**Hand-over after the visit to the field-services contractor**

They fly survey cameras, spot sprayers and small deliveries from vans, one or two people to a crew. They want a battery-powered six-rotor drone that their own workshop can build and repair with hand keys and spanners. They need 50 a year. It is a premium product: reliability and quick repair come before price, but cost still counts.

**Flight**
- 5 kg of payload.
- 40 minutes in the air without payload.
- No more than 7.5 kg ready to fly, without payload.
- No more than 1,750 mm wide over the turning propellers.

**What it must fit**
- Their stock propellers: 18 x 6.1 inch carbon, both hands, 4 mm centre hole and two M3 holes 12 mm apart.
- Their chargers: six-cell lithium polymer, 22.2 V.
- Their payload modules: up to 150 x 150 mm and 300 mm tall, fixed by four M4 screws on 80 x 50 mm. They plug into two M8 sockets (IEC 61076-2-104): 12 V, 2 A on three pins, and signals on six.

**Transport**
- In the van rack: 520 x 520 mm and 700 mm high. Propellers may come off.
- On the shelf between nearby sites: no more than 300 mm high, with nothing taken off but the payload. Width is free there.

**Handling**
- One person readies it, packs it and changes batteries without tools.
- A propeller of the wrong hand must not go on.
- All drive power can be cut by hand without opening any cover.

**Conditions**
- 0 to 55 °C, dust, rough grass.
- Landings at twice the loaded weight.
- The control link must hold whichever way the craft faces.
- Heading must stay true after rough transport.

# The design

**What the brief amounts to**

I allow 7 kg ready to fly, so 12 kg or 118 N loaded. Each rotor then lifts 19.6 N in hover. I size the structure for 40 N per rotor at full throttle. A landing at twice the weight puts 118 N on each of two skids.

**1. Room for six 18 inch propellers**

The motors stand on a circle of 550 mm radius, 550 mm apart. Each leans 5° about its arm, so that its thrust helps to yaw the craft: 19.6 N x sin 5° x 0.55 m = 0.9 N m, more than the rotor's own drag torque. Neighbours lean opposite ways, which brings three pairs closer together and leaves about 85 mm between tips. A 500 mm radius would leave about 35 mm.

**2. Packs above, payload below**

Packs under the hub would take the payload's place and need longer legs. Two packs of 82 x 180 x 40 mm therefore lie on top, under a canopy. They hold 2 x 12.5 Ah x 22.2 V = 555 Wh. With 85% used at an estimated 687 W, that gives 41 minutes; packs of 11 Ah would give 36. At 1.24 kg each they need 224 Wh/kg and must still give 110 A, so they cost more.

The hub is two plates 36 mm apart, with milled brackets and turned spacers between them. A one-piece hub would be a large milling job and would close in the wiring. The plates are 7075 sheet, 1.5 mm above and 2 mm below. Carbon laminate would be lighter, but needs routing with dust extraction; I accept the extra mass.

**3. Arms that thrust holds open**

Plug-in arms would put another power and signal connection in every arm and leave loose pieces in the van. Arms that fold upward would put full thrust on their latches: 40 N x 381.5 mm = 15.3 N m. Mine fold down, so thrust presses the socket's back against its bracket. That takes about 750 N at 20.5 mm above the fold pin, and the latch carries only the arm's weight, doubled in a hard landing.

- The tube is 20 x 18 mm carbon. At the socket's mouth it sees 40 N x 335 mm / 270 mm³ = 50 MPa.
- The latch hook is an 8° eccentric that wedges out play. A 12 N spring closes it.
- Disc springs squeeze the tongue between bronze washers with 1.5 kN. Friction gives about 1.9 N m (1,500 N x 2 faces x 0.2 x 3.1 mm) against about 1.2 N m of arm weight, so a released arm does not drop.

**4. Motors matched to the propeller**

| Per rotor | Needed | Available |
|---|---|---|
| Torque, loaded hover | about 0.55 N m | 0.59 N m continuous |
| Torque, burst | – | 0.98 N m at 35 A |
| Controller | 35 A | 40 A |
| Axial load on lower bearing | 52 N with preload, equal to about 80 N radial | 686 bearing, about 1 kN dynamic rating |

Direct drive at 340 rpm/V needs no reducer. The motor is a bought winding and magnet set in our own turned base, bell and steel ring. The ring is shrunk on the bell 0.03 to 0.09 mm tight. Aluminium inside steel grips harder as both warm. Cooling to 0 °C costs 0.012 mm, so the loosest pair stays tight.

**5. Propellers that fit one way**

Each propeller stays on a plug that spins into a cup on the bell, M20 x 1.5. The thread is left-handed on clockwise rotors, so the drive tightens it and the wrong propeller will not start. Hand torque of 1.5 N m exceeds the motor's peak and seats the flange with about 500 N. Two loose screws per propeller would need a key in the field.

**6. Legs for a tall payload and two ways of packing**

A leg 407 mm long, splayed 15°, leaves 389 mm under the payload standoffs and sets the skids 473 mm apart. A ball-lock pin holds it spread, upright or flat under its arm. At 18 mm from the pivot the pin takes 118 N x 105 mm / 18 mm = 690 N, or 18 MPa in double shear.

Legs are 16 x 14 mm carbon and skids 12 x 10 mm, bonded into milled tees. Rubber caps hold the tee 3 mm off the ground, so the skid springs first.

**7. A quiet payload mount**

Two 10 mm carbon rails hang in rubber grommets. The tray hangs from them in four more hangers, and acetal collars stop it sliding. A tray screwed straight to the plate would pass rotor vibration to a camera.

**8. Power, leads and aerials**

- The packs supply 225 A, against 6 x 35 = 210 A in bursts. The power board gives each arm its own 40 A fuse.
- The packs' anti-spark plugs face the open front of the hub and pull out with the canopy shut.
- Arm leads pass through bracket, socket and tube. A bow in the hub stores twice the 18 mm that folding draws.
- Every signal plug locks, and ties take the pull on the leads.
- Two control aerials hang below, one upright and one level.
- The satellite receiver and compass stand on a mast. Pins and a locked cross screw keep their heading.

**Making, at 50 craft a year**

- Plates, hatch lid and tray: laser-cut flat sheet, no bends. The hub plates' rims and larger openings are chamfered 0.3 mm.
- Brackets, sockets, clamps, latches, lugs, tees, mast block: milled. Inside corners get cutter radii, and a saw slits the clamp sleeves.
- Motor bases, bells, rings, shafts, fold pins, cups, plugs, propeller caps, spacers, collars, board pillars, mast foot and head: turned, with windows and holes added after. The shafts are hardened and ground.
- Canopy: vacuum-formed 1.6 mm ABS on one cheap tool, with 4° of draft and 4 mm edge radii.
- Canopy posts, hangers, socket holder: printed nylon, which needs no tool.
- Skid caps: moulded EPDM.
- Latch springs: coiled from stainless wire.
- Power board: four-layer FR4 with heavy copper, etched and soldered.
- Battery mats and damping pads: laser-cut rubber and foam.
- Bought: carbon tubes, propellers, bearings, motor kits, packs, the other electronics, disc springs, wave washers and fasteners.
- Ordered ready joined: motors, assembled and balanced, and legs, bonded. They need a press, heat, balancing and epoxy, which is more than hand keys and spanners can do, so the workshop only bolts them on. Mast, canopy, tray, leads, and the power board with the battery sockets come joined too.

**Assembly and service**

1. Fit the ready motors to the arms.
2. Fit lugs, payload sockets, rails, power board, tray, battery sockets and spacers to the bottom plate.
3. Pin each arm and latch in its bracket, screw the bracket down and plug in its leads.
4. Close with the top plate and the hatch lid; add legs, mast and radios.
5. Strap in the packs, fit the canopy, spin on the propellers and plug the packs in last.

For service, an arm comes off at its fold pin once its leads are free. The hatch gives access to the power board, and notches in the tray let a driver reach the board's screws. Leg, tee and skid are bonded and are replaced as one, and so is a motor.

**Check against the brief**

| Target | Verdict |
|---|---|
| 5 kg payload | Expected thrust is about 35 N per rotor at peak torque, about 1.8 times loaded weight; to be tested |
| 40 minutes without payload | Not shown: 41 minutes at 7 kg is an estimate, and hover may take no more than 707 W; to be tested, with larger packs if it takes more |
| 7.5 kg | Expected: pieces and leads add up to about 7 kg; to be weighed before release |
| 1,750 mm wide | Met: about 1,557 mm |
| Propellers, chargers, payload connections | Met: 4 mm pilot, two M3 12 mm apart; six cells, 22.2 V; four M4 on 80 x 50 mm, M8 sockets of three pins (12 V, 2 A) and six |
| Payload 150 x 150 x 300 mm | Met if the module is centred on its screws, which the contractor must confirm: 89 mm left below, 11 mm to the nearest aerial |
| 520 x 520 x 700 mm packed | Met: about 460 mm across, 605 mm high, propellers off |
| 300 mm flat | Met: 254 mm, which leaves 46 mm for a cradle |
| Readied, packed and batteries changed without tools | Met, if the payload's own M4 screws have thumb heads; the contractor has still to be asked |
| Wrong propeller refused | Missed in part: the thread refuses it in the field, but a new propeller can be screwed to the wrong plug, where only the plug's colour warns |
| Power cut with covers shut | Met: both packs' plugs pull out at the front. The hand passes under the rotors, so stop them by the control link first |
| Landing at twice the weight | Lock pin met by calculation: 35 MPa even if one skid takes it all, against about 120 MPa for soft stainless steel in shear; whole leg to be drop-tested |
| 0 to 55 °C, dust, rough grass | To be tested |
| Control link, heading | To be tested, also with the largest module: both aerials hang on one side of it, and one must move across if it hides them |
| Built and repaired with hand keys and spanners | Missed in part: motors, legs and the other joined units come ready to bolt on, but the small pins need a hammer and punch. Open until the contractor says whether that will do |
| Price | Not costed; ready motors and legs and the 12.5 Ah packs add to it |

**Weak spots**

- With 5 kg aboard, hover power rises to about 1.54 kW and the flight shortens to about 18 minutes.
- Continuous motor torque has only about 7% in hand when loaded, by estimate. The winding's temperature in 55 °C air must be worked out before release; if it is too high, the motor needs a larger stator.
- The motors are open: only bearing shields and varnish keep out dust, rain or spray drift. If tests show that these get in, the bearings need contact seals and the vents mesh.
- Packed flat, the upright aerial is the lowest point, so the shelf needs a cradle, which isn't in the model yet.
- For the rack, the craft must be tipped on each skid in turn to pin the other leg upright before the side arms fold fully.

**Still to change: propeller plugs**

The model that follows does not have this change yet. It must be made before its release.

- A propeller on the wrong plug can overturn the craft at take-off. Both hands have the same holes, so each plug must get a stop that only blades of the right twist clear. Its reach and height have to be worked out from the stock propellers and tried on them.

design.py (build123d, millimetres) builds the pieces and their assembly, and ends with product, the parts list, where each made piece names the folder of its shop programs. Its other words: bodies: what moves as one, the first standing still; joins: how the copies of a body hold; joints: a tree, each at 0 in the pose drawn; stops: copies that meet at the end of a range; springs: their two ends; cables: drawn only; order: each copy with the way it comes from, and how far; show: about six seconds of the product at work; carries: the load of its use; yearly: how many are made in a year; spec: the ratings, loads, sizes and flows of such a product; drives: what moves each axis; tools: tool points with their payload; balances: it walks, flies, swims or balances; tolerances: datums, sizes and fits that matter, by piece. Part 1 of 3:

FILE: design.py
"""Six-rotor carbon multicopter: 1100 mm between motors, 18 inch propellers, folding arms and legs, 5 kg of payload."""
import math

from build123d import *


# ---------------------------------------------------------------- layout
ARMS = 6
ARM_STEP = 360 / ARMS
MOTOR_R = 550
CANT = 5  # each motor leans about its arm, so that its thrust adds to its own yaw torque
BLADE_ANGLES = (100, 148, 42, 80, 158, 24)
ARM_D, LEG_D, SKID_D, RAIL_D, MAST_D, TUBE_WALL = 20, 16, 12, 10, 8, 1
M3, M3_CLEAR, M3_CORE = 3, 3.2, 2.5
TAP_DEPTH, CORE_DEPTH = 7.5, 9
LEAD_IN = 0.3
PIN_TIGHT = 0.02  # seats of m6 dowels are reamed so much under

# ---------------------------------------------------------------- hub; heights count from the arms' axis
GAP, TOP_T, BOTTOM_T = 36, 1.5, 2
DECK, BELLY = GAP / 2 + TOP_T, -GAP / 2 - BOTTOM_T
PLATE_R, TOP_CORNER_R, BOTTOM_SIDE_R, TAB_W = 163, 172, 145, 34
EDGE_BREAK, BROKEN_FROM = 0.3, 40  # both plates are chamfered on both faces, at the rim and at every opening of more than 40 round
WINDOW_R, WINDOW_RIB, WINDOW_SPOKE, WINDOW_ANGLES, BELLY_HOLE_D = (98, 135), 9, 26, (30, 150, 210, 330), 56  # front and rear carry the sockets, and stay whole
VENT_R_TOP, VENT = 122, (22, 18)
HATCH_R, HATCH_FILLET = 68, 8  # the power board's plugs are reached through the top plate
LID, LID_T, LID_R, LID_TAB_W, LID_SLOT, LID_SLOT_AT = (160, 172), 1, 6, 16, (46, 14), (41.5, 28)
LEAD_SLOT_AT, LEAD_SLOT, EDGING_WALL, EDGING_LIP = (108, 58), (42, 13), 1, 1.5  # a rubber grommet lines each slot
NOSE_Y, NOSE_W, FINGER_NOTCH_Y, FINGER_NOTCH_W, NOTCH_R = -143, 80, -122, 28, 3  # both plates are cut back at the packs' plugs
SPACER_D, SPACER_WAIST, SPACER_END, SPACER_TAPER, SPACER_R, INNER_SPACER_Y = 6, 4.5, 11, 2, 137, 95

# ---------------------------------------------------------------- canopy
CANOPY_SIDE, CANOPY_CORNER, CANOPY_CROWN = 167, 176, 100  # from the centre to a long side, a short side and the crown's edge
CANOPY_RIM, CANOPY_EAVE, CANOPY_TOP = 16, 43, 73
CANOPY_DRAFT, CANOPY_WALL, CANOPY_EDGE_R = 4, 1.6, 4
CANOPY_BAND, CANOPY_STEP = 26, 1.5  # the skirt steps out into a band round the rim
LATCH_NOTCH_W, LATCH_NOTCH_TOP, MAST_NOTCH_W, MAST_NOTCH_Y = 12, 25, 12, 159
POST_R, POST_ANGLES, POST_D, POST_RECESS = 158, (30, 150, 210, 330), 18, (10, 1.5)
# Four studs are captive in the top plate. The canopy is pushed on until each clicks into its insert; a quarter turn of the wings frees it
STUD_D, STUD_L, STUD_HEAD, STUD_WING, STUD_NOTCH = 5, 14, (10, 1.5), (14, 2, 6), (0.5, 1.5)
INSERT_D, INSERT_L, INSERT_WALL, INSERT_LEAF, RETAINER_D, RETAINER_T = 9, 9, 0.8, (0.4, 2.5), 9, 0.5

# ---------------------------------------------------------------- arm root; x counts from the bracket's stop face
ROOT_R = 164
BRACKET_L, BRACKET_W, CHEEK_TOP, EAR_R = 22, 28, 12, 5.5
BRACKET_SCREWS = [(x, y) for x in (-18, -8.5) for y in (-10, 10)]
BRACKET_WINDOW_AT, BRACKET_WINDOW = (-11.5, -1.25), (15, 11.5, 3.5)
CABLE_WINDOW_W, CABLE_WINDOW_R, CABLE_EDGE = 14, 3.2, 0.5  # no face of the bracket closes on the leads
FOLD_X, FOLD_Z, FOLD_PIN_D, FOLD_ANGLE = 4.5, -8.5, 4, 90
FOLD_HEAD_D, FOLD_HEAD_H, FOLD_PIN_L, FOLD_THREAD_L, FOLD_PITCH = 7, 5.5, 36, 8, 0.7
FOLD_WASHER_D, FOLD_WASHER_BORE, FRICTION_T = 9, 4.3, 0.8
# Three packs of three disc springs, pressed 0.55: the arm still holds after 0.24 of wear
DISC_SPRING_D, DISC_SPRING_BORE, DISC_STACK = 10, 4.2, 5.6
# A cross pin in the head lies in a slot of the cheek, so that pin, springs and nut never turn
KEY_D, KEY_L, KEY_IN, KEY_Y, KEY_SLOT = 2, 12, 3, 13, (2.2, 2.5)
TONGUE_W, TONGUE_L, TONGUE_HEEL_R, SIDE_PLAY = 18, 13, 6, 0.1
FOLD_HEAD_Y = TONGUE_W / 2 + FRICTION_T
FORK_Y = (-FOLD_HEAD_Y, FOLD_HEAD_Y + SIDE_PLAY)
SLEEVE_D, SOCKET_L, TUBE_SEAT = 24, 51, 16
CABLE_BORE, CABLE_Z, CABLE_FLARE = 11, 1, 1.5  # folded, the leads lie round the fold pin on a radius of 10 or more
TUBE_PIN_X, PIN_D, TUBE_PIN_L = 24, 3, 6
BUSH_WALL, BUSH_GRIP, EDGE_RING_L, EDGE_RING_LIP = 0.7, 0.4, 6, 1  # a rubber bush lines the end of the tube
LUG_L, LUG_W, LUG_OUT, LUG_SCREW_OUT, LUG_SCREW_PITCH, LUG_FILLET = 17, 10, 6, 2.6, 8, 3.2  # the clamp lug of arm and leg sockets
SLIT_W, SLIT_SAW_D, BORE_PLAY, RUN_PLAY = 1, 40, 0.15, 0.05
CATCH_X, CATCH_FLOOR, CATCH_R = 6.5, 7.6, 1.5
LATCH_X, LATCH_Z, LATCH_W, LATCH_BOSS_R, LATCH_ANGLE = -4.5, 10.5, 8, 3.2, 20
# The hook is an eccentric of 8 degrees, which locks itself; turning on by LATCH_SPARE it takes up 0.2 of play or wear
CAM_DROP, LATCH_SPARE, TOOTH_Z, TOOTH_W = 1.5, 8, 9.4, 1.1
CAM_R = math.hypot(CATCH_X - CATCH_R - LATCH_X, SLEEVE_D / 2 - CATCH_R - LATCH_Z + CAM_DROP) + CATCH_R
LATCH_FLOOR, LATCH_UNDER, LATCH_BACK, LATCH_FILLET = 6.5, 15, 20, 1.6
LATCH_TAIL, LATCH_TOE_W, LATCH_HEEL = 16.5, 2, 3.3  # from the pivot
LATCH_THUMB = [(13, 14.8), (22, 16.5), (22, 18.5), (16, 23), (13, 23), (9, LATCH_BACK)]
LATCH_SPRING_X, SPRING_SEAT_D, BRACKET_SEAT, LATCH_SEAT = -13.5, 6.2, 1, 2
# 12 N on a lever of 9: the thumb lifts with 4 N at first and 7 N at last
LATCH_SPRING = dict(wire=0.7, outer=5.6, active_coils=7, free_length=16.2, fitted_length=LATCH_UNDER + LATCH_SEAT - LATCH_FLOOR + BRACKET_SEAT)

# ---------------------------------------------------------------- pod; x counts from the motor's axis
CLAMP_X, CLAMP_T, CLAMP_W, CLAMP_H, CLAMP_SPLIT, CLAMP_BOLT_Y = 33.5, 7, 32, 13, 0.4, 13
POD_BOLTS = [(x, y) for x in (-CLAMP_X, CLAMP_X) for y in (-CLAMP_BOLT_Y, CLAMP_BOLT_Y)]
ARM_TUBE_L = MOTOR_R + CLAMP_X + CLAMP_T / 2 - ROOT_R - TUBE_SEAT
POD_L, POD_W, POD_END_DIP, POD_TIP_R = 81, 40, 3, 1
MOTOR_PLATE_T, MOTOR_PLATE_WAIST, MOTOR_PLATE_HOLE = 2, 31, 10
ESC_PLATE_T, ESC_PLATE_WAIST, ESC_PLATE_SLOT = 1, 24, (40, 10)
ESC, ESC_X, TIE_W, TIE_T = (52, 24, 10), 2, 3.6, 1
PHASE_TIE_X, PHASE_PITCH = -10.5, 3.1  # a tie on the tube holds the phase leads off the spinning ring

# ---------------------------------------------------------------- motor; heights count from its foot
MOTOR_Z = CLAMP_H + MOTOR_PLATE_T
MOTOR_PCD, BELL_PCD = 25, 12
BASE_D, BASE_T, BASE_STEP_D, BASE_STEP, STATOR_SEAT_D, STATOR_Z = 40, 3, 31, 4.5, 20, 6
TOWER_D, TOWER_H, TOWER_BORE = 16, 15.5, 11.4
VENT_R, BASE_VENT_W, BASE_VENT_ARC = 13.5, 5, 36
BEARING_BORE, BEARING_D, BEARING_W, BEARING_RING_D, LOWER_BEARING_Z = 6, 13, 5, 8.2, 1.5  # 686
BALL_D, BALL_PCD = 2, 9.5
STATOR_D, STATOR_H, STATOR_YOKE_D, SLOTS, COIL_R, COIL_W, COIL_OVER = 49, 8, 29, 24, (16.2, 23), 3.8, 2
POLES, AIR_GAP, MAGNET_W, GLUE_GAP = 22, 0.3, 5.8, 0.05
MOTOR_D, RING_BORE, RING_Z, RING_TOP = 56, 53.3, 4.5, 17.5
SPIGOT_Z, SPIGOT_BORE, BELL_UNDER, BELL_RIM, BELL_TOP, BELL_HUB_D, BELL_BOSS_D = 14.3, 50.8, 17.6, 19, 22, 26, 8
SPOKES, SPOKE_W, BELL_WINDOW_R, BELL_WINDOW_FILLET = 6, 4.5, (14, 24.5), 2.2
SEAT_TIGHT, SHAFT_TIGHT, SHAFT_HEAD_D, SHAFT_HEAD_H = 0.01, 0.03, 7, 1
RING_TIGHT, RING_FIT = 0.06, ("JS7", "js7")  # the ring is shrunk on the bell, which it drives, and grips harder as both warm
JOURNAL_D = BEARING_BORE - 0.01  # g6: both inner rings slide, so that the preload reaches the balls and no fitting force does
SHAFT_END = LOWER_BEARING_Z  # the end screw seats on the shaft, never on the balls
PRELOAD_GAP = 0.8  # a wave washer under the bell preloads both bearings, from 0.6 to 1.4
BELL_BOSS_Z = TOWER_H + PRELOAD_GAP

# ---------------------------------------------------------------- quick release; heights count from the bell's top
CUP_D, CUP_BORE, CUP_H, CUP_FLOOR = 24, 18.4, 15.2, 1.6
# M20 x 1.5, left-handed on the clockwise rotors: the drive tightens it, and the wrong propeller does not go on.
# Spun on by hand with 1.5 N m, more than the motor gives, it draws the plug's flange on the cup's rim with 500 N
SPIN_D, SPIN_PITCH, SPIN_LEAD_IN, SPIN_PILOT_D = 20, 1.5, 1, 20.5
CUP_THREAD_Z, CUP_RELIEF_D, CUP_RELIEF_Z = (6, 13.7), 20.2, 3.5
PLUG_THREAD_Z, PLUG_RELIEF_D, PLUG_PILOT_Z, PLUG_TOP = (5.5, 11.6), 17.8, 13.9, 17
SPIN_OFF = 360 * (CUP_THREAD_Z[1] - PLUG_THREAD_Z[0]) / SPIN_PITCH
PROP_HUB_D, PROP_HUB_T, PROP_BORE = 21, 4, 4
CAP_D, CAP_T, KNOB_NECK_D, KNOB_D, KNOB_NECK, KNOB_TOP, CAP_PILOT = 19, 2, 4, 6.2, 7, 9.5, 6
# Blade rows: radius, leading and trailing edge from the pitch axis, pitch angle, thickness
BLADE = [(4, 8.5, -8.5, 0, 3.2), (13, 8.5, -8.5, 1, 3.2), (26, 9, -10, 13, 3.1), (42, 10.5, -22, 20, 3), (60, 11.5, -30, 20, 2.8), (82, 12, -31, 17, 2.6),
         (115, 12, -27, 12.5, 2.3), (150, 11, -22, 9.5, 2), (185, 9.5, -16.5, 7.5, 1.7), (212, 7.5, -12.5, 6.5, 1.4), (228, 3, -9, 6, 1)]
BLADE_EDGE = 0.7

# ---------------------------------------------------------------- legs; x counts down the leg from its pivot
LEG_X, LEG_DROP, LEG_L, SPLAY = 131, 14, 407, 15
LEG_LUG_X, LEG_LUG_W, LEG_LUG_T, LEG_BLADE_T, LEG_BLADE_R = (-22, 31), 34, 6, 7, 5
LEG_BLADE_FILLET, LEG_STOP_X, LEG_STOP_FILLET, LEG_LUG_SCREWS = 3.2, -5.5, 5.2, [(-17, -12.5), (-17, 12.5)]
LEG_ROOT_SCREWS = [(ROOT_R - LEG_X + x, y) for x, y in BRACKET_SCREWS]  # into the arm's bracket, which hands the leg's moment to both plates
LEG_PIN_HOLE, LOCK_PIN_D, LOCK_HOLE, LOCK_GRIP = 4.1, 5, 5.1, 15
FORK_TOP, FORK_W, FORK_H, FORK_FLOOR, FORK_L, FORK_HEEL_R = 5.5, 14, 16, 23.5, 25, 6
LEG_SLEEVE_D, LEG_SEAT, LEG_SOCKET_L = 20, 27, 51
# Folded flat under its arm, the leg's sleeve meets the lug's foot; from upright
LEG_FLAT = round(math.degrees(math.atan2(FORK_L, LEG_SLEEVE_D / 2) + math.asin((LEG_DROP - LEG_LUG_T) / math.hypot(FORK_L, LEG_SLEEVE_D / 2))), 1)
LOCK_X, STOW_X = 18, 10  # the lock pin's holes, for the leg spread or flat, and upright
LEG_LUG_LOCKS = [(r * math.sin(math.radians(a)), -r * math.cos(math.radians(a))) for r, a in ((LOCK_X, SPLAY), (STOW_X, 0), (LOCK_X, LEG_FLAT))]
TEE_D, TEE_H, TEE_BAR_D, TEE_BAR_L, TEE_SEAT, TEE_BLOCK_L, TEE_BLOCK_H = 20, 30, 14, 44, 7.5, 24, 10
TEE_WEB_T, TEE_WEB_H, TEE_WEB_TOP, TEE_WEB_END, TEE_FILLET = 5, 17, 13, 9, 3.2
TEE_SCREW_Z, TEE_FACE_Y, TEE_FACE_D = 23, 9.3, 7
LEG_TUBE_L = LEG_L - LEG_SEAT - TEE_SEAT
# The caps hold the tee 3 off the ground. The skid sags 0.9 under the loaded craft and springs on to three times that; then the tee stops it, and the leg springs.
SKID_L, SKID_CAP_D, SKID_CAP_L, SKID_CAP_END, SKID_CAP_GRIP, SKID_CAP_GROOVES = 376, 20, 25, 4, 0.6, (8, 16)
ARM_Z = SKID_CAP_D / 2 + LEG_L * math.cos(math.radians(SPLAY)) + LEG_DROP - BELLY

# ---------------------------------------------------------------- payload mount
RAIL_X, RAIL_L, RAIL_DROP, HANGER_Y, TRAY_HANGER_Y = 30, 180, 11, 70, 40  # 10 mm rails, 60 apart
HANGER_T, HANGER_D, HANGER_BORE, HANGER_FOOT, HANGER_SCREW_X, HANGER_PILOT = 7, 19, 13, 26, 9.5, (2.3, 9)
GROMMET_D, GROMMET_LIP, GROMMET_GRIP = 16, 1.2, 0.5
COLLAR_D, COLLAR_BORE, COLLAR_SQUEEZE = 15, 10.2, 0.4  # four collars between the tray's hangers and the hub's lock the tray fore and aft
COLLAR_L = HANGER_Y - TRAY_HANGER_Y - HANGER_T - 2 * GROMMET_LIP + COLLAR_SQUEEZE
RAIL_PIN_Y, SPRING_PIN_D, SPRING_PIN_L, SPRING_PIN_GRIP = 76.5, 2.5, 16, 0.08  # longer than a hanger's bore, so that a rail cannot walk out
TRAY, TRAY_T, TRAY_R, TRAY_SLOT, TRAY_SLOT_PITCH, TRAY_HOLES = (102, 104), 2, 6, (56, 8), 14, (80, 50)
TRAY_Z, DRIVER_NOTCH = BELLY - 2 * RAIL_DROP, 5  # a driver reaches the power board's screws through four notches
STANDOFF_D, STANDOFF_L, STANDOFF_THREAD, STANDOFF_HEAD, STANDOFF_TIGHT = 7.1, 6, 4, (7.9, 0.8), 0.04  # the payload bolts on from below with four M4, clear of the rails and of the tray's screw heads
# Two M8 sockets (IEC 61076-2-104) face down from the bottom plate, in the open behind rails and tray: 12 V on three pins, signals on six
PAYLOAD_SOCKET_AT, PAYLOAD_PORT_AT = (13, 110), (-13, 110)
M8_D, M8_PITCH, M8_BORE, M8_NOSE, M8_FLANGE, M8_BACK, M8_NUT = 8, 0.5, 6, 7, (11, 2), 8, (11, 2.5)

# ---------------------------------------------------------------- mast and antennas
MAST_Y, MAST_TOP = 165, 143
FOOT_D, FOOT_H, FOOT_FLOOR, FOOT_STUD_D, FOOT_STUD, FOOT_SCREW_Z = 13, 20, 4, 8, 11, 13
MAST_PIN_D, MAST_PIN_L, MAST_PIN_IN = 2, 12, 8
MAST_LEAD_D, MAST_TIE_Z, MAST_TIE_W = 3, (70, 100), 2.5  # the lead runs down outside the mast
MAST_BLOCK_Y, MAST_BLOCK_W, MAST_BLOCK_SCREWS, MAST_BLOCK_FILLET = (124, 144), 14, [(0, 129), (0, 139)], 6
HEAD_D, HEAD_T, HEAD_H, HEAD_NECK_D, HEAD_FLOOR = 26, 3, 14, 12, 2
PUCK_D, PUCK_H, PUCK_SCREWS, PUCK_THREAD_L = 38, 11, [(9.5, 0), (-9.5, 0)], 7
MAST_L = MAST_TOP - HEAD_FLOOR - DECK - FOOT_FLOOR
AERIAL_R, AERIAL_ANGLE, AERIAL_Z, AERIAL_L = 163, 323, 7, 32
SMA_D, SMA_PITCH, SMA_BODY_D, SMA_STEM, SMA_NUT, PANEL_PLAY = 6.35, 0.706, 8.5, 4, (8, 2), 0.2  # SMA bulkheads, 1/4-36
# The control link's two dipoles hang under the bottom plate, one upright and one level, so that neither plate nor heading hides both
DIPOLE_ANGLE, DIPOLE_HEADING, DIPOLE_R, DIPOLE_L, DIPOLE_D, DIPOLE_BASE, DIPOLE_DROP = 30, 75, (103, 125), 80, 6.5, 18, 12

# ---------------------------------------------------------------- electrics
BOARD_R, BOARD_T, BOARD_FILLET, BOARD_HOLE_R, BOARD_HOLE_ANGLES = 58, 2, 5, 57, (30, 150, 210, 330)
PILLAR_D, PILLAR_H = 6, 6
BOARD_Z = -GAP / 2 + PILLAR_H
XT60, XT60_NOSE, XT60_PLUG_L, XT60_PITCH, XT60_PIN_R, XT60_PIN_HOLE = (8, 15.6, 8.2), (7, 13, 6), 16, 7.2, 50, 2.7
PA_PITCH, PA_W, PA_H, PA_PLUG_H, PA_WALL, PA_FLOOR = 2, 5.3, 6.5, 8.5, 0.6, 1.5  # JST PA, with its lock
PA_LATCH_W, PA_CATCH, PA_CATCH_Z = 3, 0.5, 3.5
PLUG_GRIP = 0.04
BOW_SIDES = [-1 if k % 3 == 1 else 1 for k in range(ARMS)]  # each arm's leads keep away from the front and the rear
THROTTLE_AT = [(50, 14 * side) for side in BOW_SIDES]  # each arm's signal socket, along and across that arm
ARM_FUSE_R = 43
# A pin count has one pin-out, so that no lead fits where it does harm: throttles 2 ways, backup 5 V 3, payload 12 V 4, main 5 V 6, throttle bus 8
BUS_AT, POWER_AT, BACKUP_AT, PAYLOAD_AT = (-32, -12), (-32, 10), (-29, 23), (0, 46)
FEED_Y, FEED_X, FEED_HOLE = -52, (4.5, 13.5), 4.4  # the packs' plus and minus leads on the board
PACK, PACK_X, PACK_R, MAT, MAT_T = (82, 180, 40), 41.5, 4, (82, 182), 1
STRAP_Y, STRAP_W, STRAP_T, STRAP_SLOT_W = 36, 20, 1.5, 4
XT90_AT, XT90, XT90_FLANGE, XT90_SCREW_X, XT90_PITCH, XT90_PLUG_H = (23, -118.5, -8), (22, 11, 18), (40, 13, 2.5), 15.5, 11, 17
XT90_RISE = 5.5  # before its flange
HOLDER, HOLDER_SCREW_X, HOLDER_PLAY = (104, 8, 18), 47, 0.5  # holds the packs' sockets on the bottom plate, facing the open front of the hub
HOLDER_Y = XT90_AT[1] + XT90_FLANGE[2] + HOLDER[1] / 2
PILOT, PILOT_X, DAMPER, DAMPER_T, DAMPER_AT = (44, 84, 14), -108, 14, 4, (13, 32)
PILOT_PORTS = {"satellite": (15, 1), "receiver": (5, 1), "backup": (-5, 1), "payload": (-15, 1), "radio": (15, -1), "bus": (5, -1), "power": (-5, -1), "button": (-15, -1)}
RADIO, RECEIVER, RADIO_X = (28, 44, 11), (22, 34, 10), 104
PORT, PORT_DEPTH = (7, 7, 4), 4
BUTTON_AT, BUTTON_D, BUTTON_L = (24, -156, -37), 15, 13
BUTTON_LEAD_X = BUTTON_AT[0] - 16
# Stand-off ties click into the bottom plate and anchor every lead, so that no plug or crimp takes a pull
ANCHOR_HOLE, ANCHOR_BARB, ANCHOR_TIP, ANCHOR_SLIT, ANCHOR_FOOT_D, ANCHOR_W = 4, 0.4, 3, 1.6, 8, 2.5
LOW_ANCHOR, HIGH_ANCHOR, ARM_ANCHOR_R, CROSS_ANCHOR_X = 9.5, 25, 90, 66
ARM_BUNDLE, PHASE_BUNDLE, SIGNAL_BUNDLE = (6.8, 4.4), (9.4, 3.2), (3.2, 3.2)
SIGNAL_Z = -GAP / 2 + HIGH_ANCHOR + TIE_T + SIGNAL_BUNDLE[1] / 2

UP, DOWN = (Align.CENTER, Align.CENTER, Align.MIN), (Align.CENTER, Align.CENTER, Align.MAX)
SIDE = Plane.XZ  # sketches of x and z
END = Plane.YZ  # sketches of y and z


def polar(r, angle):
    return r * math.cos(math.radians(angle)), r * math.sin(math.radians(angle))


def mirrored(x, y):
    return [(sx * x, sy * y) for sy in (1, -1) for sx in (1, -1)]


def lead_anchor(port, end, share):
    """Place and heading of a tie, a share of the way from the slot behind a port of the flight controller to the lead's other end."""
    x, side = PILOT_PORTS[port]
    start = Vector(PILOT_X + x, side * LEAD_SLOT_AT[1])
    run = Vector(end) - start
    return tuple(start + run * share)[:2], math.degrees(math.atan2(run.Y, run.X))


ARM_ANCHORS = [polar(ARM_ANCHOR_R, ARM_STEP * k) for k in range(ARMS)]
SIGNAL_ANCHORS = [lead_anchor("bus", BUS_AT, 0.5), lead_anchor("power", POWER_AT, 0.55), lead_anchor("backup", BACKUP_AT, 0.5), lead_anchor("payload", PAYLOAD_PORT_AT, 0.75),
                  lead_anchor("button", (BUTTON_LEAD_X, HOLDER_Y), 0.62), *[(at, 0) for at in mirrored(CROSS_ANCHOR_X, LEAD_SLOT_AT[1])]]
DIPOLES = [polar(r, DIPOLE_ANGLE) for r in DIPOLE_R]
OUTER_SPACERS = [polar(SPACER_R, ARM_STEP * (k + 0.5)) for k in range(ARMS) if k != 1]  # the mast's block stands in the sixth place
INNER_SPACERS = [(0, INNER_SPACER_Y), (0, -INNER_SPACER_Y)]
SPACERS = OUTER_SPACERS + INNER_SPACERS
BOARD_HOLES = [polar(BOARD_HOLE_R, a) for a in BOARD_HOLE_ANGLES]
POSTS = [polar(POST_R, a) for a in POST_ANGLES]
MOTOR_SCREWS = [polar(MOTOR_PCD / 2, 45 + 90 * k) for k in range(4)]
CUP_SCREWS = [polar(BELL_PCD / 2, 45 + 90 * k) for k in range(4)]
PROP_SCREWS = [(0, BELL_PCD / 2), (0, -BELL_PCD / 2)]
XT90S = [XT90_AT[0], -XT90_AT[0]]
XT90_SCREWS = [x + s * XT90_SCREW_X for x in XT90S for s in (1, -1)]
HOLDER_SCREWS = [(s * HOLDER_SCREW_X, HOLDER_Y) for s in (1, 0, -1)]
STANDOFFS = mirrored(TRAY_HOLES[0] / 2, TRAY_HOLES[1] / 2)
ROOT_SCREWS = [tuple(Vector(ROOT_R + x, y).rotate(Axis.Z, ARM_STEP * k))[:2] for k in range(ARMS) for x, y in BRACKET_SCREWS]
LEG_ARMS, FREE_ARMS = (0, 3), (1, 2, 4, 5)  # with and without a leg under them
LEG_SCREWS = [(s * (LEG_X + x), s * y) for s in (1, -1) for x, y in LEG_LUG_SCREWS]
HANGER_SCREWS = [(x + s * HANGER_SCREW_X, y) for x, y in mirrored(RAIL_X, HANGER_Y) for s in (1, -1)]
TRAY_SCREWS = [(x + s * HANGER_SCREW_X, y) for x, y in mirrored(RAIL_X, TRAY_HANGER_Y) for s in (1, -1)]
TOP_SCREWS = ROOT_SCREWS + OUTER_SPACERS + MAST_BLOCK_SCREWS
BOTTOM_SCREWS = [at for k in FREE_ARMS for at in ROOT_SCREWS[4 * k:4 * k + 4]] + SPACERS + MAST_BLOCK_SCREWS
TOP_HOLES = TOP_SCREWS + INNER_SPACERS
BOTTOM_HOLES = ROOT_SCREWS + SPACERS + MAST_BLOCK_SCREWS + BOARD_HOLES + LEG_SCREWS + HANGER_SCREWS + HOLDER_SCREWS


# ================================================================ shared features
def drill(d, depth, lead_in=0.0):
    """A hole down from each current place, with its lead-in."""
    Cylinder(d / 2, depth, align=DOWN, mode=Mode.SUBTRACT)
    if lead_in:
        Cone(d / 2, d / 2 + lead_in, lead_in, align=DOWN, mode=Mode.SUBTRACT)


def tap_m3(depth=TAP_DEPTH, core=CORE_DEPTH):
    drill(M3, depth)
    drill(M3_CORE, core)


def hand_edges(plate):
    """The rim and the windows of a flat plate, on both faces."""
    return [edge for face in plate.faces().filter_by(Plane.XY) for wire in face.wires() if wire.length > BROKEN_FROM for edge in wire.edges()]


def half_section(*corners):
    """The section of a round piece, from (diameter, height) corners."""
    with BuildSketch(Plane.XZ) as section:
        with BuildLine():
            Polyline([(d / 2, z) for d, z in corners], close=True)
        make_face()
    return section.sketch


def tangent(spot, centre, radius, side):
    """Where a line from the spot touches the circle; side 1 has the circle on the line's right."""
    bearing = math.atan2(spot[1] - centre[1], spot[0] - centre[0]) - side * math.acos(radius / math.dist(spot, centre))
    return centre[0] + radius * math.cos(bearing), centre[1] + radius * math.sin(bearing)


def ear(first, last, centre, radius, plane=SIDE):
    """Two flanks that run clockwise from the first corner round a circle to the last."""
    a, b = tangent(first, centre, radius, 1), tangent(last, centre, radius, -1)
    with BuildSketch(plane) as outline:
        with BuildLine():
            flank = Line(first, a)
            TangentArc(a, b, tangent=flank % 1)
            Polyline(b, last, first)
        make_face()
    return outline.sketch


def tube(d, length, wall=TUBE_WALL, cross_holes=(), cross_d=0.0, across=(1, 0, 0)):
    with BuildPart() as piece:
        Cylinder(d / 2, length, align=UP)
        Hole(d / 2 - wall)
        for z in cross_holes:
            with Locations(Plane(Vector(across) * d / 2 + (0, 0, z), z_dir=across)):
                drill(cross_d, d)
    return piece.part


def lug_screws(end):
    return [end - LUG_L / 2 + s * LUG_SCREW_PITCH / 2 for s in (-1, 1)]


def slit_centre(bore, end):
    """Where the slitting saw stops, in x and z."""
    return end - LUG_L - 1, 1 - bore / 2 - SLIT_SAW_D / 2


def lug_outline(outside):
    with BuildSketch() as outline:
        Circle(outside / 2)
        Rectangle(LUG_W, outside / 2 + LUG_OUT, align=(Align.CENTER, Align.MAX))
        fillet(outline.vertices().filter_by(lambda v: abs(abs(v.X) - LUG_W / 2) < 0.01 and v.Y > -outside / 2), LUG_FILLET)
    return outline.sketch


def clamp_sleeve(outside, bore, start, seat, end):
    """A sleeve along x that takes a tube: slit, with a lug for two M3 screws."""
    with BuildSketch(END.offset(start)) as sleeve:
        Circle(outside / 2)
    extrude(sleeve.sketch, end - start)
    extrude(END.offset(end - LUG_L) * lug_outline(outside), LUG_L)
    with Locations(END.offset(end)):
        drill(bore + BORE_PLAY, end - seat, 0.5)
    for x in lug_screws(end):
        with Locations(Plane((x, LUG_W / 2, -outside / 2 - LUG_SCREW_OUT), z_dir=(0, 1, 0))):
            drill(M3_CLEAR, LUG_W / 2)
            drill(M3, LUG_W)
        with Locations(Plane((x, outside / 2, -outside / 2 - LUG_SCREW_OUT), z_dir=(0, 1, 0))):
            drill(6, outside / 2 - LUG_W / 2)
    x, z = slit_centre(bore, end)
    with BuildSketch(SIDE) as slit:
        SlotCenterPoint((end, z), (x, z), SLIT_SAW_D)
    extrude(slit.sketch, SLIT_W / 2, both=True, mode=Mode.SUBTRACT)


# ================================================================ hub
def make_top_plate():
    with BuildSketch() as hatch:
        RegularPolygon(HATCH_R, ARMS, major_radius=False, rotation=ARM_STEP / 2)
        fillet(hatch.vertices(), HATCH_FILLET)
    with BuildPart() as plate:
        with BuildSketch() as outline:
            RegularPolygon(PLATE_R, ARMS, major_radius=False, rotation=ARM_STEP / 2)
            RegularPolygon(TOP_CORNER_R, ARMS, major_radius=False, mode=Mode.INTERSECT)
            fillet(outline.vertices(), 10)
            with Locations((0, NOSE_Y)):
                RectangleRounded(NOSE_W, NOSE_W, NOTCH_R, align=(Align.CENTER, Align.MAX), mode=Mode.SUBTRACT)
            add(hatch.sketch, mode=Mode.SUBTRACT)
            with PolarLocations(VENT_R_TOP, ARMS):
                SlotOverall(*VENT, mode=Mode.SUBTRACT)
            with PolarLocations(ROOT_R + LATCH_X - LATCH_TAIL - 2, ARMS):
                RectangleRounded(2 * BRACKET_L, LATCH_W + 2, 2, align=(Align.MIN, Align.CENTER), mode=Mode.SUBTRACT)
            with Locations(*mirrored(*LEAD_SLOT_AT)):
                SlotOverall(*LEAD_SLOT, mode=Mode.SUBTRACT)
            with Locations(*mirrored(PACK_X + PACK[0] / 2 + STRAP_T / 2, STRAP_Y)):
                SlotCenterToCenter(STRAP_W, STRAP_SLOT_W, rotation=90, mode=Mode.SUBTRACT)
            with Locations(*TOP_HOLES):
                Circle(M3_CLEAR / 2, mode=Mode.SUBTRACT)
            with Locations((0, MAST_Y)):
                Circle(FOOT_STUD_D / 2 + 0.2, mode=Mode.SUBTRACT)
            with Locations(*POSTS):
                Circle((STUD_D + PANEL_PLAY) / 2, mode=Mode.SUBTRACT)
            with Locations(polar(AERIAL_R, AERIAL_ANGLE)):
                Circle((SMA_D + PANEL_PLAY) / 2, mode=Mode.SUBTRACT)
        extrude(amount=TOP_T)
        chamfer(hand_edges(plate), EDGE_BREAK)
    return plate.part


def make_hatch_lid():
    """Closes the hatch and carries the packs."""
    with BuildPart() as lid:
        with BuildSketch() as outline:
            Rectangle(*LID)
            Rectangle(LID_TAB_W, 2 * INNER_SPACER_Y + LID_TAB_W - 4)
            fillet(outline.vertices(), LID_R)
            with GridLocations(2 * LID_SLOT_AT[0], LID_SLOT_AT[1], 2, 5):
                SlotOverall(*LID_SLOT, mode=Mode.SUBTRACT)
            with Locations(*INNER_SPACERS):
                Circle(M3_CLEAR / 2, mode=Mode.SUBTRACT)
        extrude(amount=LID_T)
    return lid.part


def make_bottom_plate():
    slope = math.tan(math.radians(ARM_STEP / 2))
    with BuildSketch() as window:
        Polygon(*[(r, WINDOW_RIB) for r in WINDOW_R], *[(r, r * slope - WINDOW_SPOKE) for r in WINDOW_R[::-1]], align=None)
        fillet(window.vertices(), 5)
        mirror(about=Plane.XZ)
    with BuildPart() as plate:
        with BuildSketch() as outline:
            RegularPolygon(BOTTOM_SIDE_R, ARMS, major_radius=False)
            with PolarLocations(PLATE_R, ARMS):
                Rectangle(2 * BRACKET_L, TAB_W, align=(Align.MAX, Align.CENTER))
            RegularPolygon(PLATE_R, ARMS, major_radius=False, rotation=ARM_STEP / 2, mode=Mode.INTERSECT)
            fillet(outline.vertices(), 3)
            with Locations(*[Rot(0, 0, angle) for angle in WINDOW_ANGLES]):
                add(window.sketch, mode=Mode.SUBTRACT)
            with Locations(*[(x, FINGER_NOTCH_Y) for x in XT90S]):
                RectangleRounded(FINGER_NOTCH_W, 2 * FINGER_NOTCH_W, NOTCH_R, align=(Align.CENTER, Align.MAX), mode=Mode.SUBTRACT)
            Circle(BELLY_HOLE_D / 2, mode=Mode.SUBTRACT)
            with Locations(PAYLOAD_SOCKET_AT, PAYLOAD_PORT_AT):
                Circle((M8_D + PANEL_PLAY) / 2, mode=Mode.SUBTRACT)
            with Locations(*DIPOLES):
                Circle((SMA_D + PANEL_PLAY) / 2, mode=Mode.SUBTRACT)
            with Locations(*ARM_ANCHORS, *[at for at, _ in SIGNAL_ANCHORS]):
                Circle(ANCHOR_HOLE / 2, mode=Mode.SUBTRACT)
            with Locations(*BOTTOM_HOLES):
                Circle(M3_CLEAR / 2, mode=Mode.SUBTRACT)
        extrude(amount=BOTTOM_T)
        chamfer(hand_edges(plate), EDGE_BREAK)
    return plate.part


def make_spacer():
    with BuildPart() as spacer:
        revolve(half_section((0, 0), (SPACER_D, 0), (SPACER_D, SPACER_END), (SPACER_WAIST, SPACER_END + SPACER_TAPER), (SPACER_WAIST, GAP - SPACER_END - SPACER_TAPER),
                             (SPACER_D, GAP - SPACER_END), (SPACER_D, GAP), (0, GAP)))
        with Locations(Plane.XY.offset(GAP), Plane.YX):
            tap_m3()
    return spacer.part


def rim_band(inset, low):
    """The band round the rim: drafted like the skirt, into which it runs on a slope of 45 degrees."""
    slope = math.tan(math.radians(CANOPY_DRAFT))
    shoulder = CANOPY_BAND - 0.4 * inset
    out = CANOPY_STEP - inset - (shoulder - CANOPY_RIM) * slope
    with BuildPart() as band:
        for z, grow in ((low, out + (shoulder - low) * slope), (shoulder, out), (shoulder + 1.5 * CANOPY_STEP, out - 1.5 * CANOPY_STEP)):
            with BuildSketch(Plane.XY.offset(z)) as outline:
                RegularPolygon(CANOPY_SIDE + grow, ARMS, major_radius=False, rotation=ARM_STEP / 2)
                RegularPolygon(CANOPY_CORNER + grow, ARMS, major_radius=False, mode=Mode.INTERSECT)
                fillet(outline.vertices(), CANOPY_EDGE_R + CANOPY_STEP - inset)
        loft(ruled=True)
    return band.part


def canopy_form(inset, foot):
    """The canopy as a solid, `inset` under its skin, down to the height `foot`: a six-sided roof on a twelve-sided skirt."""
    pitch = math.atan2(CANOPY_TOP - CANOPY_EAVE, CANOPY_SIDE - CANOPY_CROWN)
    low, high = foot - 2 * CANOPY_EDGE_R, CANOPY_TOP - CANOPY_EDGE_R
    flare = (CANOPY_RIM - low) * math.tan(math.radians(CANOPY_DRAFT)) - CANOPY_EDGE_R
    with BuildPart() as form:
        with BuildSketch(Plane.XY.offset(low)):
            RegularPolygon(CANOPY_CROWN + (CANOPY_TOP - low) / math.tan(pitch) - CANOPY_EDGE_R / math.sin(pitch), ARMS, major_radius=False, rotation=ARM_STEP / 2)
        extrude(amount=high - low + 1)
        draft(form.faces().filter_by(Axis.Z, reverse=True), Plane.XY.offset(low), 90 - math.degrees(pitch))
        with BuildSketch(Plane.XY.offset(low)):
            RegularPolygon(CANOPY_SIDE + flare, ARMS, major_radius=False, rotation=ARM_STEP / 2)
            RegularPolygon(CANOPY_CORNER + flare, ARMS, major_radius=False, mode=Mode.INTERSECT)
        skirt = extrude(amount=high - low, mode=Mode.PRIVATE)
        add(skirt.solid().draft(skirt.faces().filter_by(Axis.Z, reverse=True), Plane.XY.offset(low), CANOPY_DRAFT), mode=Mode.INTERSECT)
        offset(amount=CANOPY_EDGE_R - inset, kind=Kind.ARC)
        add(rim_band(inset, low))
        split(bisect_by=Plane.XY.offset(foot))
    return form.part


def make_canopy():
    skin, room = canopy_form(0, CANOPY_RIM), canopy_form(CANOPY_WALL, CANOPY_RIM - 1)
    with BuildPart() as canopy:
        add(skin)
        add(room, mode=Mode.SUBTRACT)
        with PolarLocations(CANOPY_SIDE, ARMS):
            Box(LATCH_NOTCH_W, LATCH_NOTCH_W, LATCH_NOTCH_TOP, align=UP, mode=Mode.SUBTRACT)
        with BuildSketch():
            SlotCenterPoint((0, CANOPY_CORNER), (0, MAST_NOTCH_Y), MAST_NOTCH_W)
        extrude(amount=CANOPY_TOP, mode=Mode.SUBTRACT)
    return canopy.part


def make_canopy_post():
    """Stands on the top plate under a hip of the roof, which its top is bonded to."""
    room = Pos(-POST_R, 0, -DECK) * Rot(0, 0, -POST_ANGLES[0]) * canopy_form(CANOPY_WALL, CANOPY_RIM)
    with BuildPart() as post:
        Cylinder(POST_D / 2, CANOPY_TOP - DECK, align=UP)
        add(room, mode=Mode.INTERSECT)
        with Locations(Plane.YX):
            drill(*POST_RECESS)
            drill(INSERT_D, STUD_L)
    return post.part


def make_canopy_stud():
    """Stands on the underside of the top plate. Two notches take the insert's leaves; turned a quarter, its round shank lifts them out."""
    (head_d, head_t), (depth, height) = STUD_HEAD, STUD_NOTCH
    with BuildPart() as stud:
        revolve(half_section((0, -head_t), (head_d, -head_t), (head_d, 0), (STUD_D, 0), (STUD_D, STUD_L - 1.5), (STUD_D - 2, STUD_L), (0, STUD_L)))
        with BuildSketch(END), Locations((0, -head_t - STUD_WING[2] / 2 + 0.5)):
            RectangleRounded(STUD_WING[0], STUD_WING[2], 2)
        extrude(amount=STUD_WING[1] / 2, both=True)
        with Locations(*[(s * STUD_D / 2, 0, TOP_T + POST_RECESS[1] + INSERT_L) for s in (1, -1)]):
            Box(2 * depth, STUD_D, height, align=DOWN, mode=Mode.SUBTRACT)
    return stud.part


def make_stud_retainer():
    return tube(RETAINER_D, RETAINER_T, (RETAINER_D - STUD_D + PLUG_GRIP) / 2)


def make_post_insert():
    # Left out are its knurl, 0.4 over the hole and melted into the post, the spring that draws the stud in, and the detent against turning
    leaf, barb, (thick, wide) = STUD_D / 2 + RUN_PLAY, STUD_D / 2 - STUD_NOTCH[0] + RUN_PLAY, INSERT_LEAF
    bore = INSERT_D - 2 * INSERT_WALL
    with BuildPart() as insert:
        revolve(half_section((2 * leaf, 0), (INSERT_D, 0), (INSERT_D, INSERT_L), (bore, INSERT_L), (bore, INSERT_WALL), (2 * leaf, INSERT_WALL)))
        with BuildSketch(SIDE):
            Polygon((leaf, 0), (leaf + thick, 0), (leaf + thick, INSERT_L), (barb, INSERT_L), (barb, INSERT_L - 0.3), (leaf, INSERT_L - 1.3), align=None)
            mirror(about=Plane.YZ)
        extrude(amount=wide / 2, both=True)
    return insert.part


# ================================================================ arm root
def make_root_bracket():
    with BuildPart() as bracket:
        Box(BRACKET_L, BRACKET_W, GAP, align=(Align.MAX, Align.CENTER, Align.CENTER))
        extrude(ear((0, CHEEK_TOP), (0, -GAP / 2), (FOLD_X, FOLD_Z), EAR_R), BRACKET_W / 2, both=True)
        with Locations((0, FORK_Y[0], 0)):
            Box(BRACKET_L, FORK_Y[1] - FORK_Y[0], GAP, align=(Align.MIN, Align.MIN, Align.CENTER), mode=Mode.SUBTRACT)
        with BuildSketch(END), Locations((0, BRACKET_WINDOW_AT[1])):
            RectangleRounded(CABLE_WINDOW_W, BRACKET_WINDOW[1], CABLE_WINDOW_R)
        extrude(amount=-BRACKET_L, mode=Mode.SUBTRACT)
        chamfer([edge for face in bracket.faces().filter_by(Axis.X) for wire in face.inner_wires() for edge in wire.edges()], CABLE_EDGE)
        with BuildSketch(SIDE), Locations(BRACKET_WINDOW_AT):
            RectangleRounded(*BRACKET_WINDOW)
        extrude(amount=BRACKET_W, both=True, mode=Mode.SUBTRACT)
        with Locations((-BRACKET_L / 2, 0, LATCH_FLOOR)):
            Box(BRACKET_L, LATCH_W + 2 * SIDE_PLAY, GAP, align=UP, mode=Mode.SUBTRACT)
        with Locations((LATCH_SPRING_X, 0, LATCH_FLOOR)):
            drill(SPRING_SEAT_D, BRACKET_SEAT)
        with Locations(Plane((FOLD_X, BRACKET_W / 2, FOLD_Z), z_dir=(0, 1, 0))):
            drill(FOLD_HEAD_D, BRACKET_W / 2, LEAD_IN)
            drill(FOLD_PIN_D + RUN_PLAY, BRACKET_W)
        with BuildSketch(SIDE.offset(-BRACKET_W / 2)), Locations((FOLD_X + (KEY_IN - KEY_L) / 2, FOLD_Z)):
            SlotCenterToCenter(KEY_L - KEY_IN, KEY_SLOT[0])
        extrude(amount=KEY_SLOT[1], mode=Mode.SUBTRACT)
        with Locations(Plane((LATCH_X, BRACKET_W / 2, LATCH_Z), z_dir=(0, 1, 0))):
            drill(PIN_D - PIN_TIGHT, BRACKET_W, LEAD_IN)
        with Locations(*[Plane((x, y, s * GAP / 2), z_dir=(0, 0, s)) for x, y in BRACKET_SCREWS for s in (1, -1)]):
            tap_m3()
    return bracket.part


def make_fold_pin():
    """The head is keyed in one cheek and bears on the tongue's washer; a lock nut and disc springs on the other cheek set the friction."""
    head, c = FOLD_HEAD_D - RUN_PLAY, LEAD_IN
    with BuildPart() as pin:
        revolve(half_section((0, -FOLD_PIN_L), (FOLD_PIN_D - 1, -FOLD_PIN_L), (FOLD_PIN_D, 0.5 - FOLD_PIN_L), (FOLD_PIN_D, 0), (head, 0), (head, FOLD_HEAD_H - c),
                             (head - 2 * c, FOLD_HEAD_H), (0, FOLD_HEAD_H)))
        with Locations(Plane((FOLD_HEAD_D / 2, 0, KEY_Y - FOLD_HEAD_Y), z_dir=(1, 0, 0))):
            drill(KEY_D, FOLD_HEAD_D)
    return pin.part


def make_arm_socket():
    """The tongue's back bears on the bracket in flight, and its underside when the arm hangs."""
    top, bottom = SLEEVE_D / 2, FOLD_Z - FOLD_X
    with BuildPart() as socket:
        with BuildSketch(SIDE) as tongue:
            Polygon((0, bottom), (TONGUE_L, bottom), (TONGUE_L, CATCH_FLOOR), (CATCH_X, CATCH_FLOOR), (CATCH_X, top), (0, top), align=None)
            fillet(tongue.vertices().group_by(Axis.X)[0].sort_by(Axis.Y)[0], TONGUE_HEEL_R)
            fillet(tongue.vertices().sort_by_distance((CATCH_X, top, 0))[0], CATCH_R)
        extrude(amount=TONGUE_W / 2, both=True)
        clamp_sleeve(SLEEVE_D, ARM_D, TONGUE_L, TUBE_SEAT, SOCKET_L)
        with Locations(Plane((0, 0, CABLE_Z), z_dir=(-1, 0, 0))):
            drill(CABLE_BORE, TUBE_SEAT, CABLE_FLARE)
        with Locations(Plane((FOLD_X, TONGUE_W / 2, FOLD_Z), z_dir=(0, 1, 0))):
            drill(FOLD_PIN_D + RUN_PLAY, TONGUE_W, LEAD_IN)
        with Locations(Plane((TUBE_PIN_X, SLEEVE_D / 2, 0), z_dir=(0, 1, 0))):
            drill(PIN_D - PIN_TIGHT, SLEEVE_D / 2)
    return socket.part


def latch_foot(x, angle):
    """The corner, x from the pivot, that meets the floor of the bracket's slot when the hook has risen by the angle."""
    return LATCH_X + x, LATCH_Z + (LATCH_FLOOR - LATCH_Z - x * math.sin(math.radians(angle))) / math.cos(math.radians(angle))


def make_latch():
    """The nose lets the arm click in, and the hook wedges it against its stop. The toe limits the lift; the heel carries the latch while the arm is folded."""
    toe, heel, cam = latch_foot(-LATCH_TAIL, LATCH_ANGLE), latch_foot(LATCH_HEEL, -LATCH_SPARE), (LATCH_X, LATCH_Z - CAM_DROP)
    root, tip = [(LATCH_X + math.sqrt(CAM_R ** 2 - (z - cam[1]) ** 2), z) for z in (LATCH_UNDER, TOOTH_Z)]
    boss, instep = LATCH_X - LATCH_BOSS_R, toe[0] + LATCH_TOE_W
    with BuildPart() as latch:
        with BuildSketch(SIDE) as side:
            with BuildLine():
                Polyline(tip, (tip[0] + TOOTH_W, TOOTH_Z), *LATCH_THUMB, (toe[0], LATCH_BACK), toe, (instep, toe[1]), (instep, LATCH_UNDER), (boss, LATCH_UNDER), (boss, LATCH_Z))
                RadiusArc((boss, LATCH_Z), (LATCH_X, LATCH_Z - LATCH_BOSS_R), -LATCH_BOSS_R)
                Polyline((LATCH_X, LATCH_Z - LATCH_BOSS_R), heel, (heel[0], LATCH_UNDER), root)
                RadiusArc(root, tip, CAM_R)
            make_face()
            fillet(side.vertices().filter_by(lambda v: min(abs(v.Y - LATCH_UNDER), abs(v.Y - LATCH_BACK)) < 0.01), LATCH_FILLET)
        extrude(amount=LATCH_W / 2, both=True)
        with Locations(Plane((LATCH_X, LATCH_W / 2, LATCH_Z), z_dir=(0, 1, 0))):
            drill(PIN_D + RUN_PLAY, LATCH_W, LEAD_IN)
        with Locations(Plane((LATCH_SPRING_X, 0, LATCH_UNDER), z_dir=(0, 0, -1))):
            drill(SPRING_SEAT_D, LATCH_SEAT)
    return latch.part


def make_latch_spring():
    return tube(LATCH_SPRING["outer"], LATCH_SPRING["fitted_length"], LATCH_SPRING["wire"])

def make_arm_tube():
    """One pin clocks it in its socket. Another sets the pod's lean: in the upper hole for an anticlockwise rotor, in the lower for a clockwise one."""
    with BuildPart() as arm:
        with BuildSketch(END):
            Circle(ARM_D / 2)
            Circle(ARM_D / 2 - TUBE_WALL, mode=Mode.SUBTRACT)
        extrude(amount=ARM_TUBE_L)
        with Locations(Plane((TUBE_PIN_X - TUBE_SEAT, ARM_D / 2, 0), z_dir=(0, 1, 0))):
            drill(PIN_D + RUN_PLAY, ARM_D / 2)
        with Locations(*[Pos(MOTOR_R - CLAMP_X - ROOT_R - TUBE_SEAT, 0, 0) * Rot(turn, 0, 0) * Pos(0, 0, ARM_D / 2) for turn in (CANT, 180 - CANT)]):
            drill(PIN_D + RUN_PLAY, ARM_D / 4)
        with Locations(Plane((MOTOR_R + PHASE_TIE_X - ROOT_R - TUBE_SEAT, ARM_D / 2, 0), z_dir=(0, 1, 0))):
            drill(ANCHOR_HOLE, ARM_D / 4)
    return arm.part


# ================================================================ pod
def make_pod_clamp():
    with BuildPart() as clamp:
        with BuildSketch(END):
            with Locations((0, CLAMP_SPLIT)):
                Rectangle(CLAMP_W, CLAMP_H - CLAMP_SPLIT, align=(Align.CENTER, Align.MIN))
            Circle(ARM_D / 2, mode=Mode.SUBTRACT)
        extrude(amount=CLAMP_T / 2, both=True)
        with Locations((0, CLAMP_BOLT_Y, CLAMP_H), (0, -CLAMP_BOLT_Y, CLAMP_H)):
            drill(M3_CLEAR, CLAMP_H)
        with Locations((0, 0, CLAMP_H)):
            drill(PIN_D - PIN_TIGHT, CLAMP_H, LEAD_IN)
    return clamp.part


def pod_outline(waist):
    """A plate with hollow sides and pointed corners, and the holes of the four clamp bolts."""
    x, y = POD_L / 2, POD_W / 2
    with BuildSketch() as outline:
        with BuildLine():
            for s in (1, -1):
                ThreePointArc((s * x, -y), (s * (x - POD_END_DIP), 0), (s * x, y))
                ThreePointArc((-x, s * y), (0, s * waist / 2), (x, s * y))
        make_face()
        fillet(outline.vertices(), POD_TIP_R)
        with Locations(*POD_BOLTS):
            Circle(M3_CLEAR / 2, mode=Mode.SUBTRACT)
    return outline.sketch


def vents(count):
    with BuildSketch() as slots, PolarLocations(0, count):
        SlotArc(Edge.make_circle(VENT_R, start_angle=-BASE_VENT_ARC / 2, end_angle=BASE_VENT_ARC / 2), BASE_VENT_W)
    return slots.sketch


def make_motor_plate():
    with BuildPart() as plate:
        extrude(pod_outline(MOTOR_PLATE_WAIST), MOTOR_PLATE_T, dir=(0, 0, 1))
        Hole(MOTOR_PLATE_HOLE / 2)
        extrude(vents(2), MOTOR_PLATE_T, dir=(0, 0, 1), mode=Mode.SUBTRACT)
        with Locations(*MOTOR_SCREWS):
            Hole(M3_CLEAR / 2)
    return plate.part


def make_controller_plate():
    with BuildPart() as plate:
        extrude(pod_outline(ESC_PLATE_WAIST), ESC_PLATE_T, dir=(0, 0, 1))
        with BuildSketch():
            SlotOverall(*ESC_PLATE_SLOT)
        extrude(amount=ESC_PLATE_T, mode=Mode.SUBTRACT)
    return plate.part


def make_speed_controller():
    with BuildPart() as controller:
        Box(*ESC, align=DOWN)
        fillet(controller.edges().filter_by(Axis.X).group_by(Axis.Z)[0], 3)
    return controller.part


def make_cable_tie():
    """Runs over the tube and under the speed controller."""
    half, top, bottom = ESC[1] / 2 + 0.1, -CLAMP_H, -CLAMP_H - ESC_PLATE_T - ESC[2]
    with BuildSketch(END) as inside:
        with BuildLine():
            y, z = tangent((half, top), (0, 0), ARM_D / 2, -1)
            ThreePointArc((y, z), (0, ARM_D / 2), (-y, z))
            Line((y, z), (half, top))
            Line((-y, z), (-half, top))
            FilletPolyline((-half, top), (-half, bottom), (half, bottom), (half, top), radius=3)
        make_face()
    with BuildPart() as tie:
        extrude(offset(inside.sketch, TIE_T, mode=Mode.PRIVATE), TIE_W / 2, both=True)
        extrude(inside.sketch, TIE_W, both=True, mode=Mode.SUBTRACT)
        with Locations((0, -half - 2, top - 4)):
            Box(TIE_W + 1.4, 3, 4)
    return tie.part


# ================================================================ motor
def make_motor_base():
    lower, upper, c = LOWER_BEARING_Z + BEARING_W, TOWER_H - BEARING_W, LEAD_IN
    tower, seat = TOWER_D - GLUE_GAP, BEARING_D - SEAT_TIGHT
    with BuildPart() as base:
        revolve(half_section((seat + 2 * c, 0), (BASE_D, 0), (BASE_D, BASE_T), (BASE_STEP_D, BASE_T), (BASE_STEP_D, BASE_STEP), (STATOR_SEAT_D, BASE_STEP),
                             (STATOR_SEAT_D, STATOR_Z), (tower, STATOR_Z), (tower, TOWER_H - c), (tower - 2 * c, TOWER_H), (seat + 2 * c, TOWER_H),
                             (seat, TOWER_H - c), (seat, upper), (TOWER_BORE, upper), (TOWER_BORE, lower), (seat, lower), (seat, c)))
        extrude(vents(4), BASE_STEP, dir=(0, 0, 1), mode=Mode.SUBTRACT)
        with Locations(*[(x, y, BASE_STEP) for x, y in MOTOR_SCREWS]):
            drill(M3, BASE_STEP)
    return base.part


def make_stator():
    with BuildPart() as stator:
        with BuildSketch():
            Circle(STATOR_YOKE_D / 2)
            with PolarLocations(STATOR_D / 4, SLOTS):
                Rectangle(STATOR_D / 2, 2)
            with PolarLocations(STATOR_D / 2, SLOTS):
                Rectangle(2, 4.8)
            Circle(STATOR_D / 2, mode=Mode.INTERSECT)
            Circle(TOWER_D / 2, mode=Mode.SUBTRACT)
        extrude(amount=STATOR_H)
        with BuildSketch(END.offset(COIL_R[0])), Locations((0, STATOR_H / 2)):
            SlotOverall(STATOR_H + 2 * COIL_OVER, COIL_W, rotation=90)
        coil = extrude(amount=COIL_R[1] - COIL_R[0], mode=Mode.PRIVATE)
        with PolarLocations(0, SLOTS):
            add(coil)
    return stator.part


def make_magnets():
    """They come spaced in a thin cage, and go into the ring as one."""
    outside = RING_BORE / 2 - GLUE_GAP
    with BuildPart() as magnets:
        with BuildSketch():
            Circle(outside)
            Circle(outside - 0.4, mode=Mode.SUBTRACT)
            with PolarLocations(STATOR_D / 2 + AIR_GAP, POLES):
                Rectangle(3, MAGNET_W, align=(Align.MIN, Align.CENTER))
            Circle(outside, mode=Mode.INTERSECT)
        extrude(amount=SPIGOT_Z - STATOR_Z)
    return magnets.part


def make_flux_ring():
    c = LEAD_IN
    with BuildPart() as ring:
        revolve(half_section((RING_BORE, RING_Z), (MOTOR_D - 2 * c, RING_Z), (MOTOR_D, RING_Z + c), (MOTOR_D, RING_TOP), (RING_BORE + 2 * c, RING_TOP), (RING_BORE, RING_TOP - c)))
    return ring.part


def make_bell():
    spigot, c = RING_BORE + RING_TIGHT, LEAD_IN
    with BuildSketch() as windows:
        Circle(BELL_WINDOW_R[1])
        Circle(BELL_WINDOW_R[0], mode=Mode.SUBTRACT)
        with PolarLocations(MOTOR_D / 4, SPOKES, 360 / SPOKES / 2):
            Rectangle(MOTOR_D / 2, SPOKE_W, mode=Mode.SUBTRACT)
        fillet(windows.vertices(), BELL_WINDOW_FILLET)
    with BuildPart() as bell:
        revolve(half_section((BEARING_BORE, BELL_BOSS_Z), (BELL_BOSS_D, BELL_BOSS_Z), (BELL_BOSS_D, BELL_UNDER), (SPIGOT_BORE, BELL_UNDER), (SPIGOT_BORE, SPIGOT_Z),
                             (spigot - 2 * c, SPIGOT_Z), (spigot, SPIGOT_Z + c), (spigot, RING_TOP), (MOTOR_D, RING_TOP), (MOTOR_D, BELL_RIM - 0.5), (RING_BORE, BELL_RIM),
                             (BELL_HUB_D, BELL_TOP), (BEARING_BORE, BELL_TOP)))
        extrude(windows.sketch, BELL_TOP, dir=(0, 0, 1), mode=Mode.SUBTRACT)
        with Locations(*[(x, y, BELL_TOP) for x, y in CUP_SCREWS]):
            drill(M3, BELL_TOP - BELL_UNDER)
    return bell.part


def make_motor_shaft():
    """The head carries the bell's thrust, and is the pilot of the release cup."""
    tight, top, c = BEARING_BORE + SHAFT_TIGHT, BELL_TOP + SHAFT_HEAD_H, LEAD_IN
    with BuildPart() as shaft:
        revolve(half_section((0, SHAFT_END), (JOURNAL_D - 2 * c, SHAFT_END), (JOURNAL_D, SHAFT_END + c), (JOURNAL_D, TOWER_H), (tight, TOWER_H + c),
                             (tight, BELL_TOP), (SHAFT_HEAD_D - RUN_PLAY, BELL_TOP), (SHAFT_HEAD_D - RUN_PLAY, top - c), (SHAFT_HEAD_D - RUN_PLAY - 2 * c, top), (0, top)))
        with Locations(Plane((0, 0, SHAFT_END), z_dir=(0, 0, -1))):
            tap_m3()
    return shaft.part


def make_wave_washer():
    return tube(BEARING_RING_D, PRELOAD_GAP, (BEARING_RING_D - BEARING_BORE) / 2 - 0.1)


def make_bearing_inner():
    with BuildPart() as ring:
        add(tube(BEARING_RING_D, BEARING_W, (BEARING_RING_D - BEARING_BORE) / 2))
        with Locations((0, 0, BEARING_W / 2)):
            Torus(BALL_PCD / 2, BALL_D / 2 + RUN_PLAY, mode=Mode.SUBTRACT)
    return ring.part


def make_bearing_outer():
    # Shields and balls are drawn as one with it, the balls as a ring in the inner raceway
    shield, lip = BEARING_RING_D + 0.2, TOWER_BORE - 0.2
    with BuildPart() as ring:
        revolve(half_section((shield, 0.3), (lip, 0.3), (lip, 0), (BEARING_D - 0.4, 0), (BEARING_D, 0.2), (BEARING_D, BEARING_W - 0.2), (BEARING_D - 0.4, BEARING_W),
                             (lip, BEARING_W), (lip, BEARING_W - 0.3), (shield, BEARING_W - 0.3)))
        with Locations((0, 0, BEARING_W / 2)):
            Torus(BALL_PCD / 2, BALL_D / 2)
    return ring.part
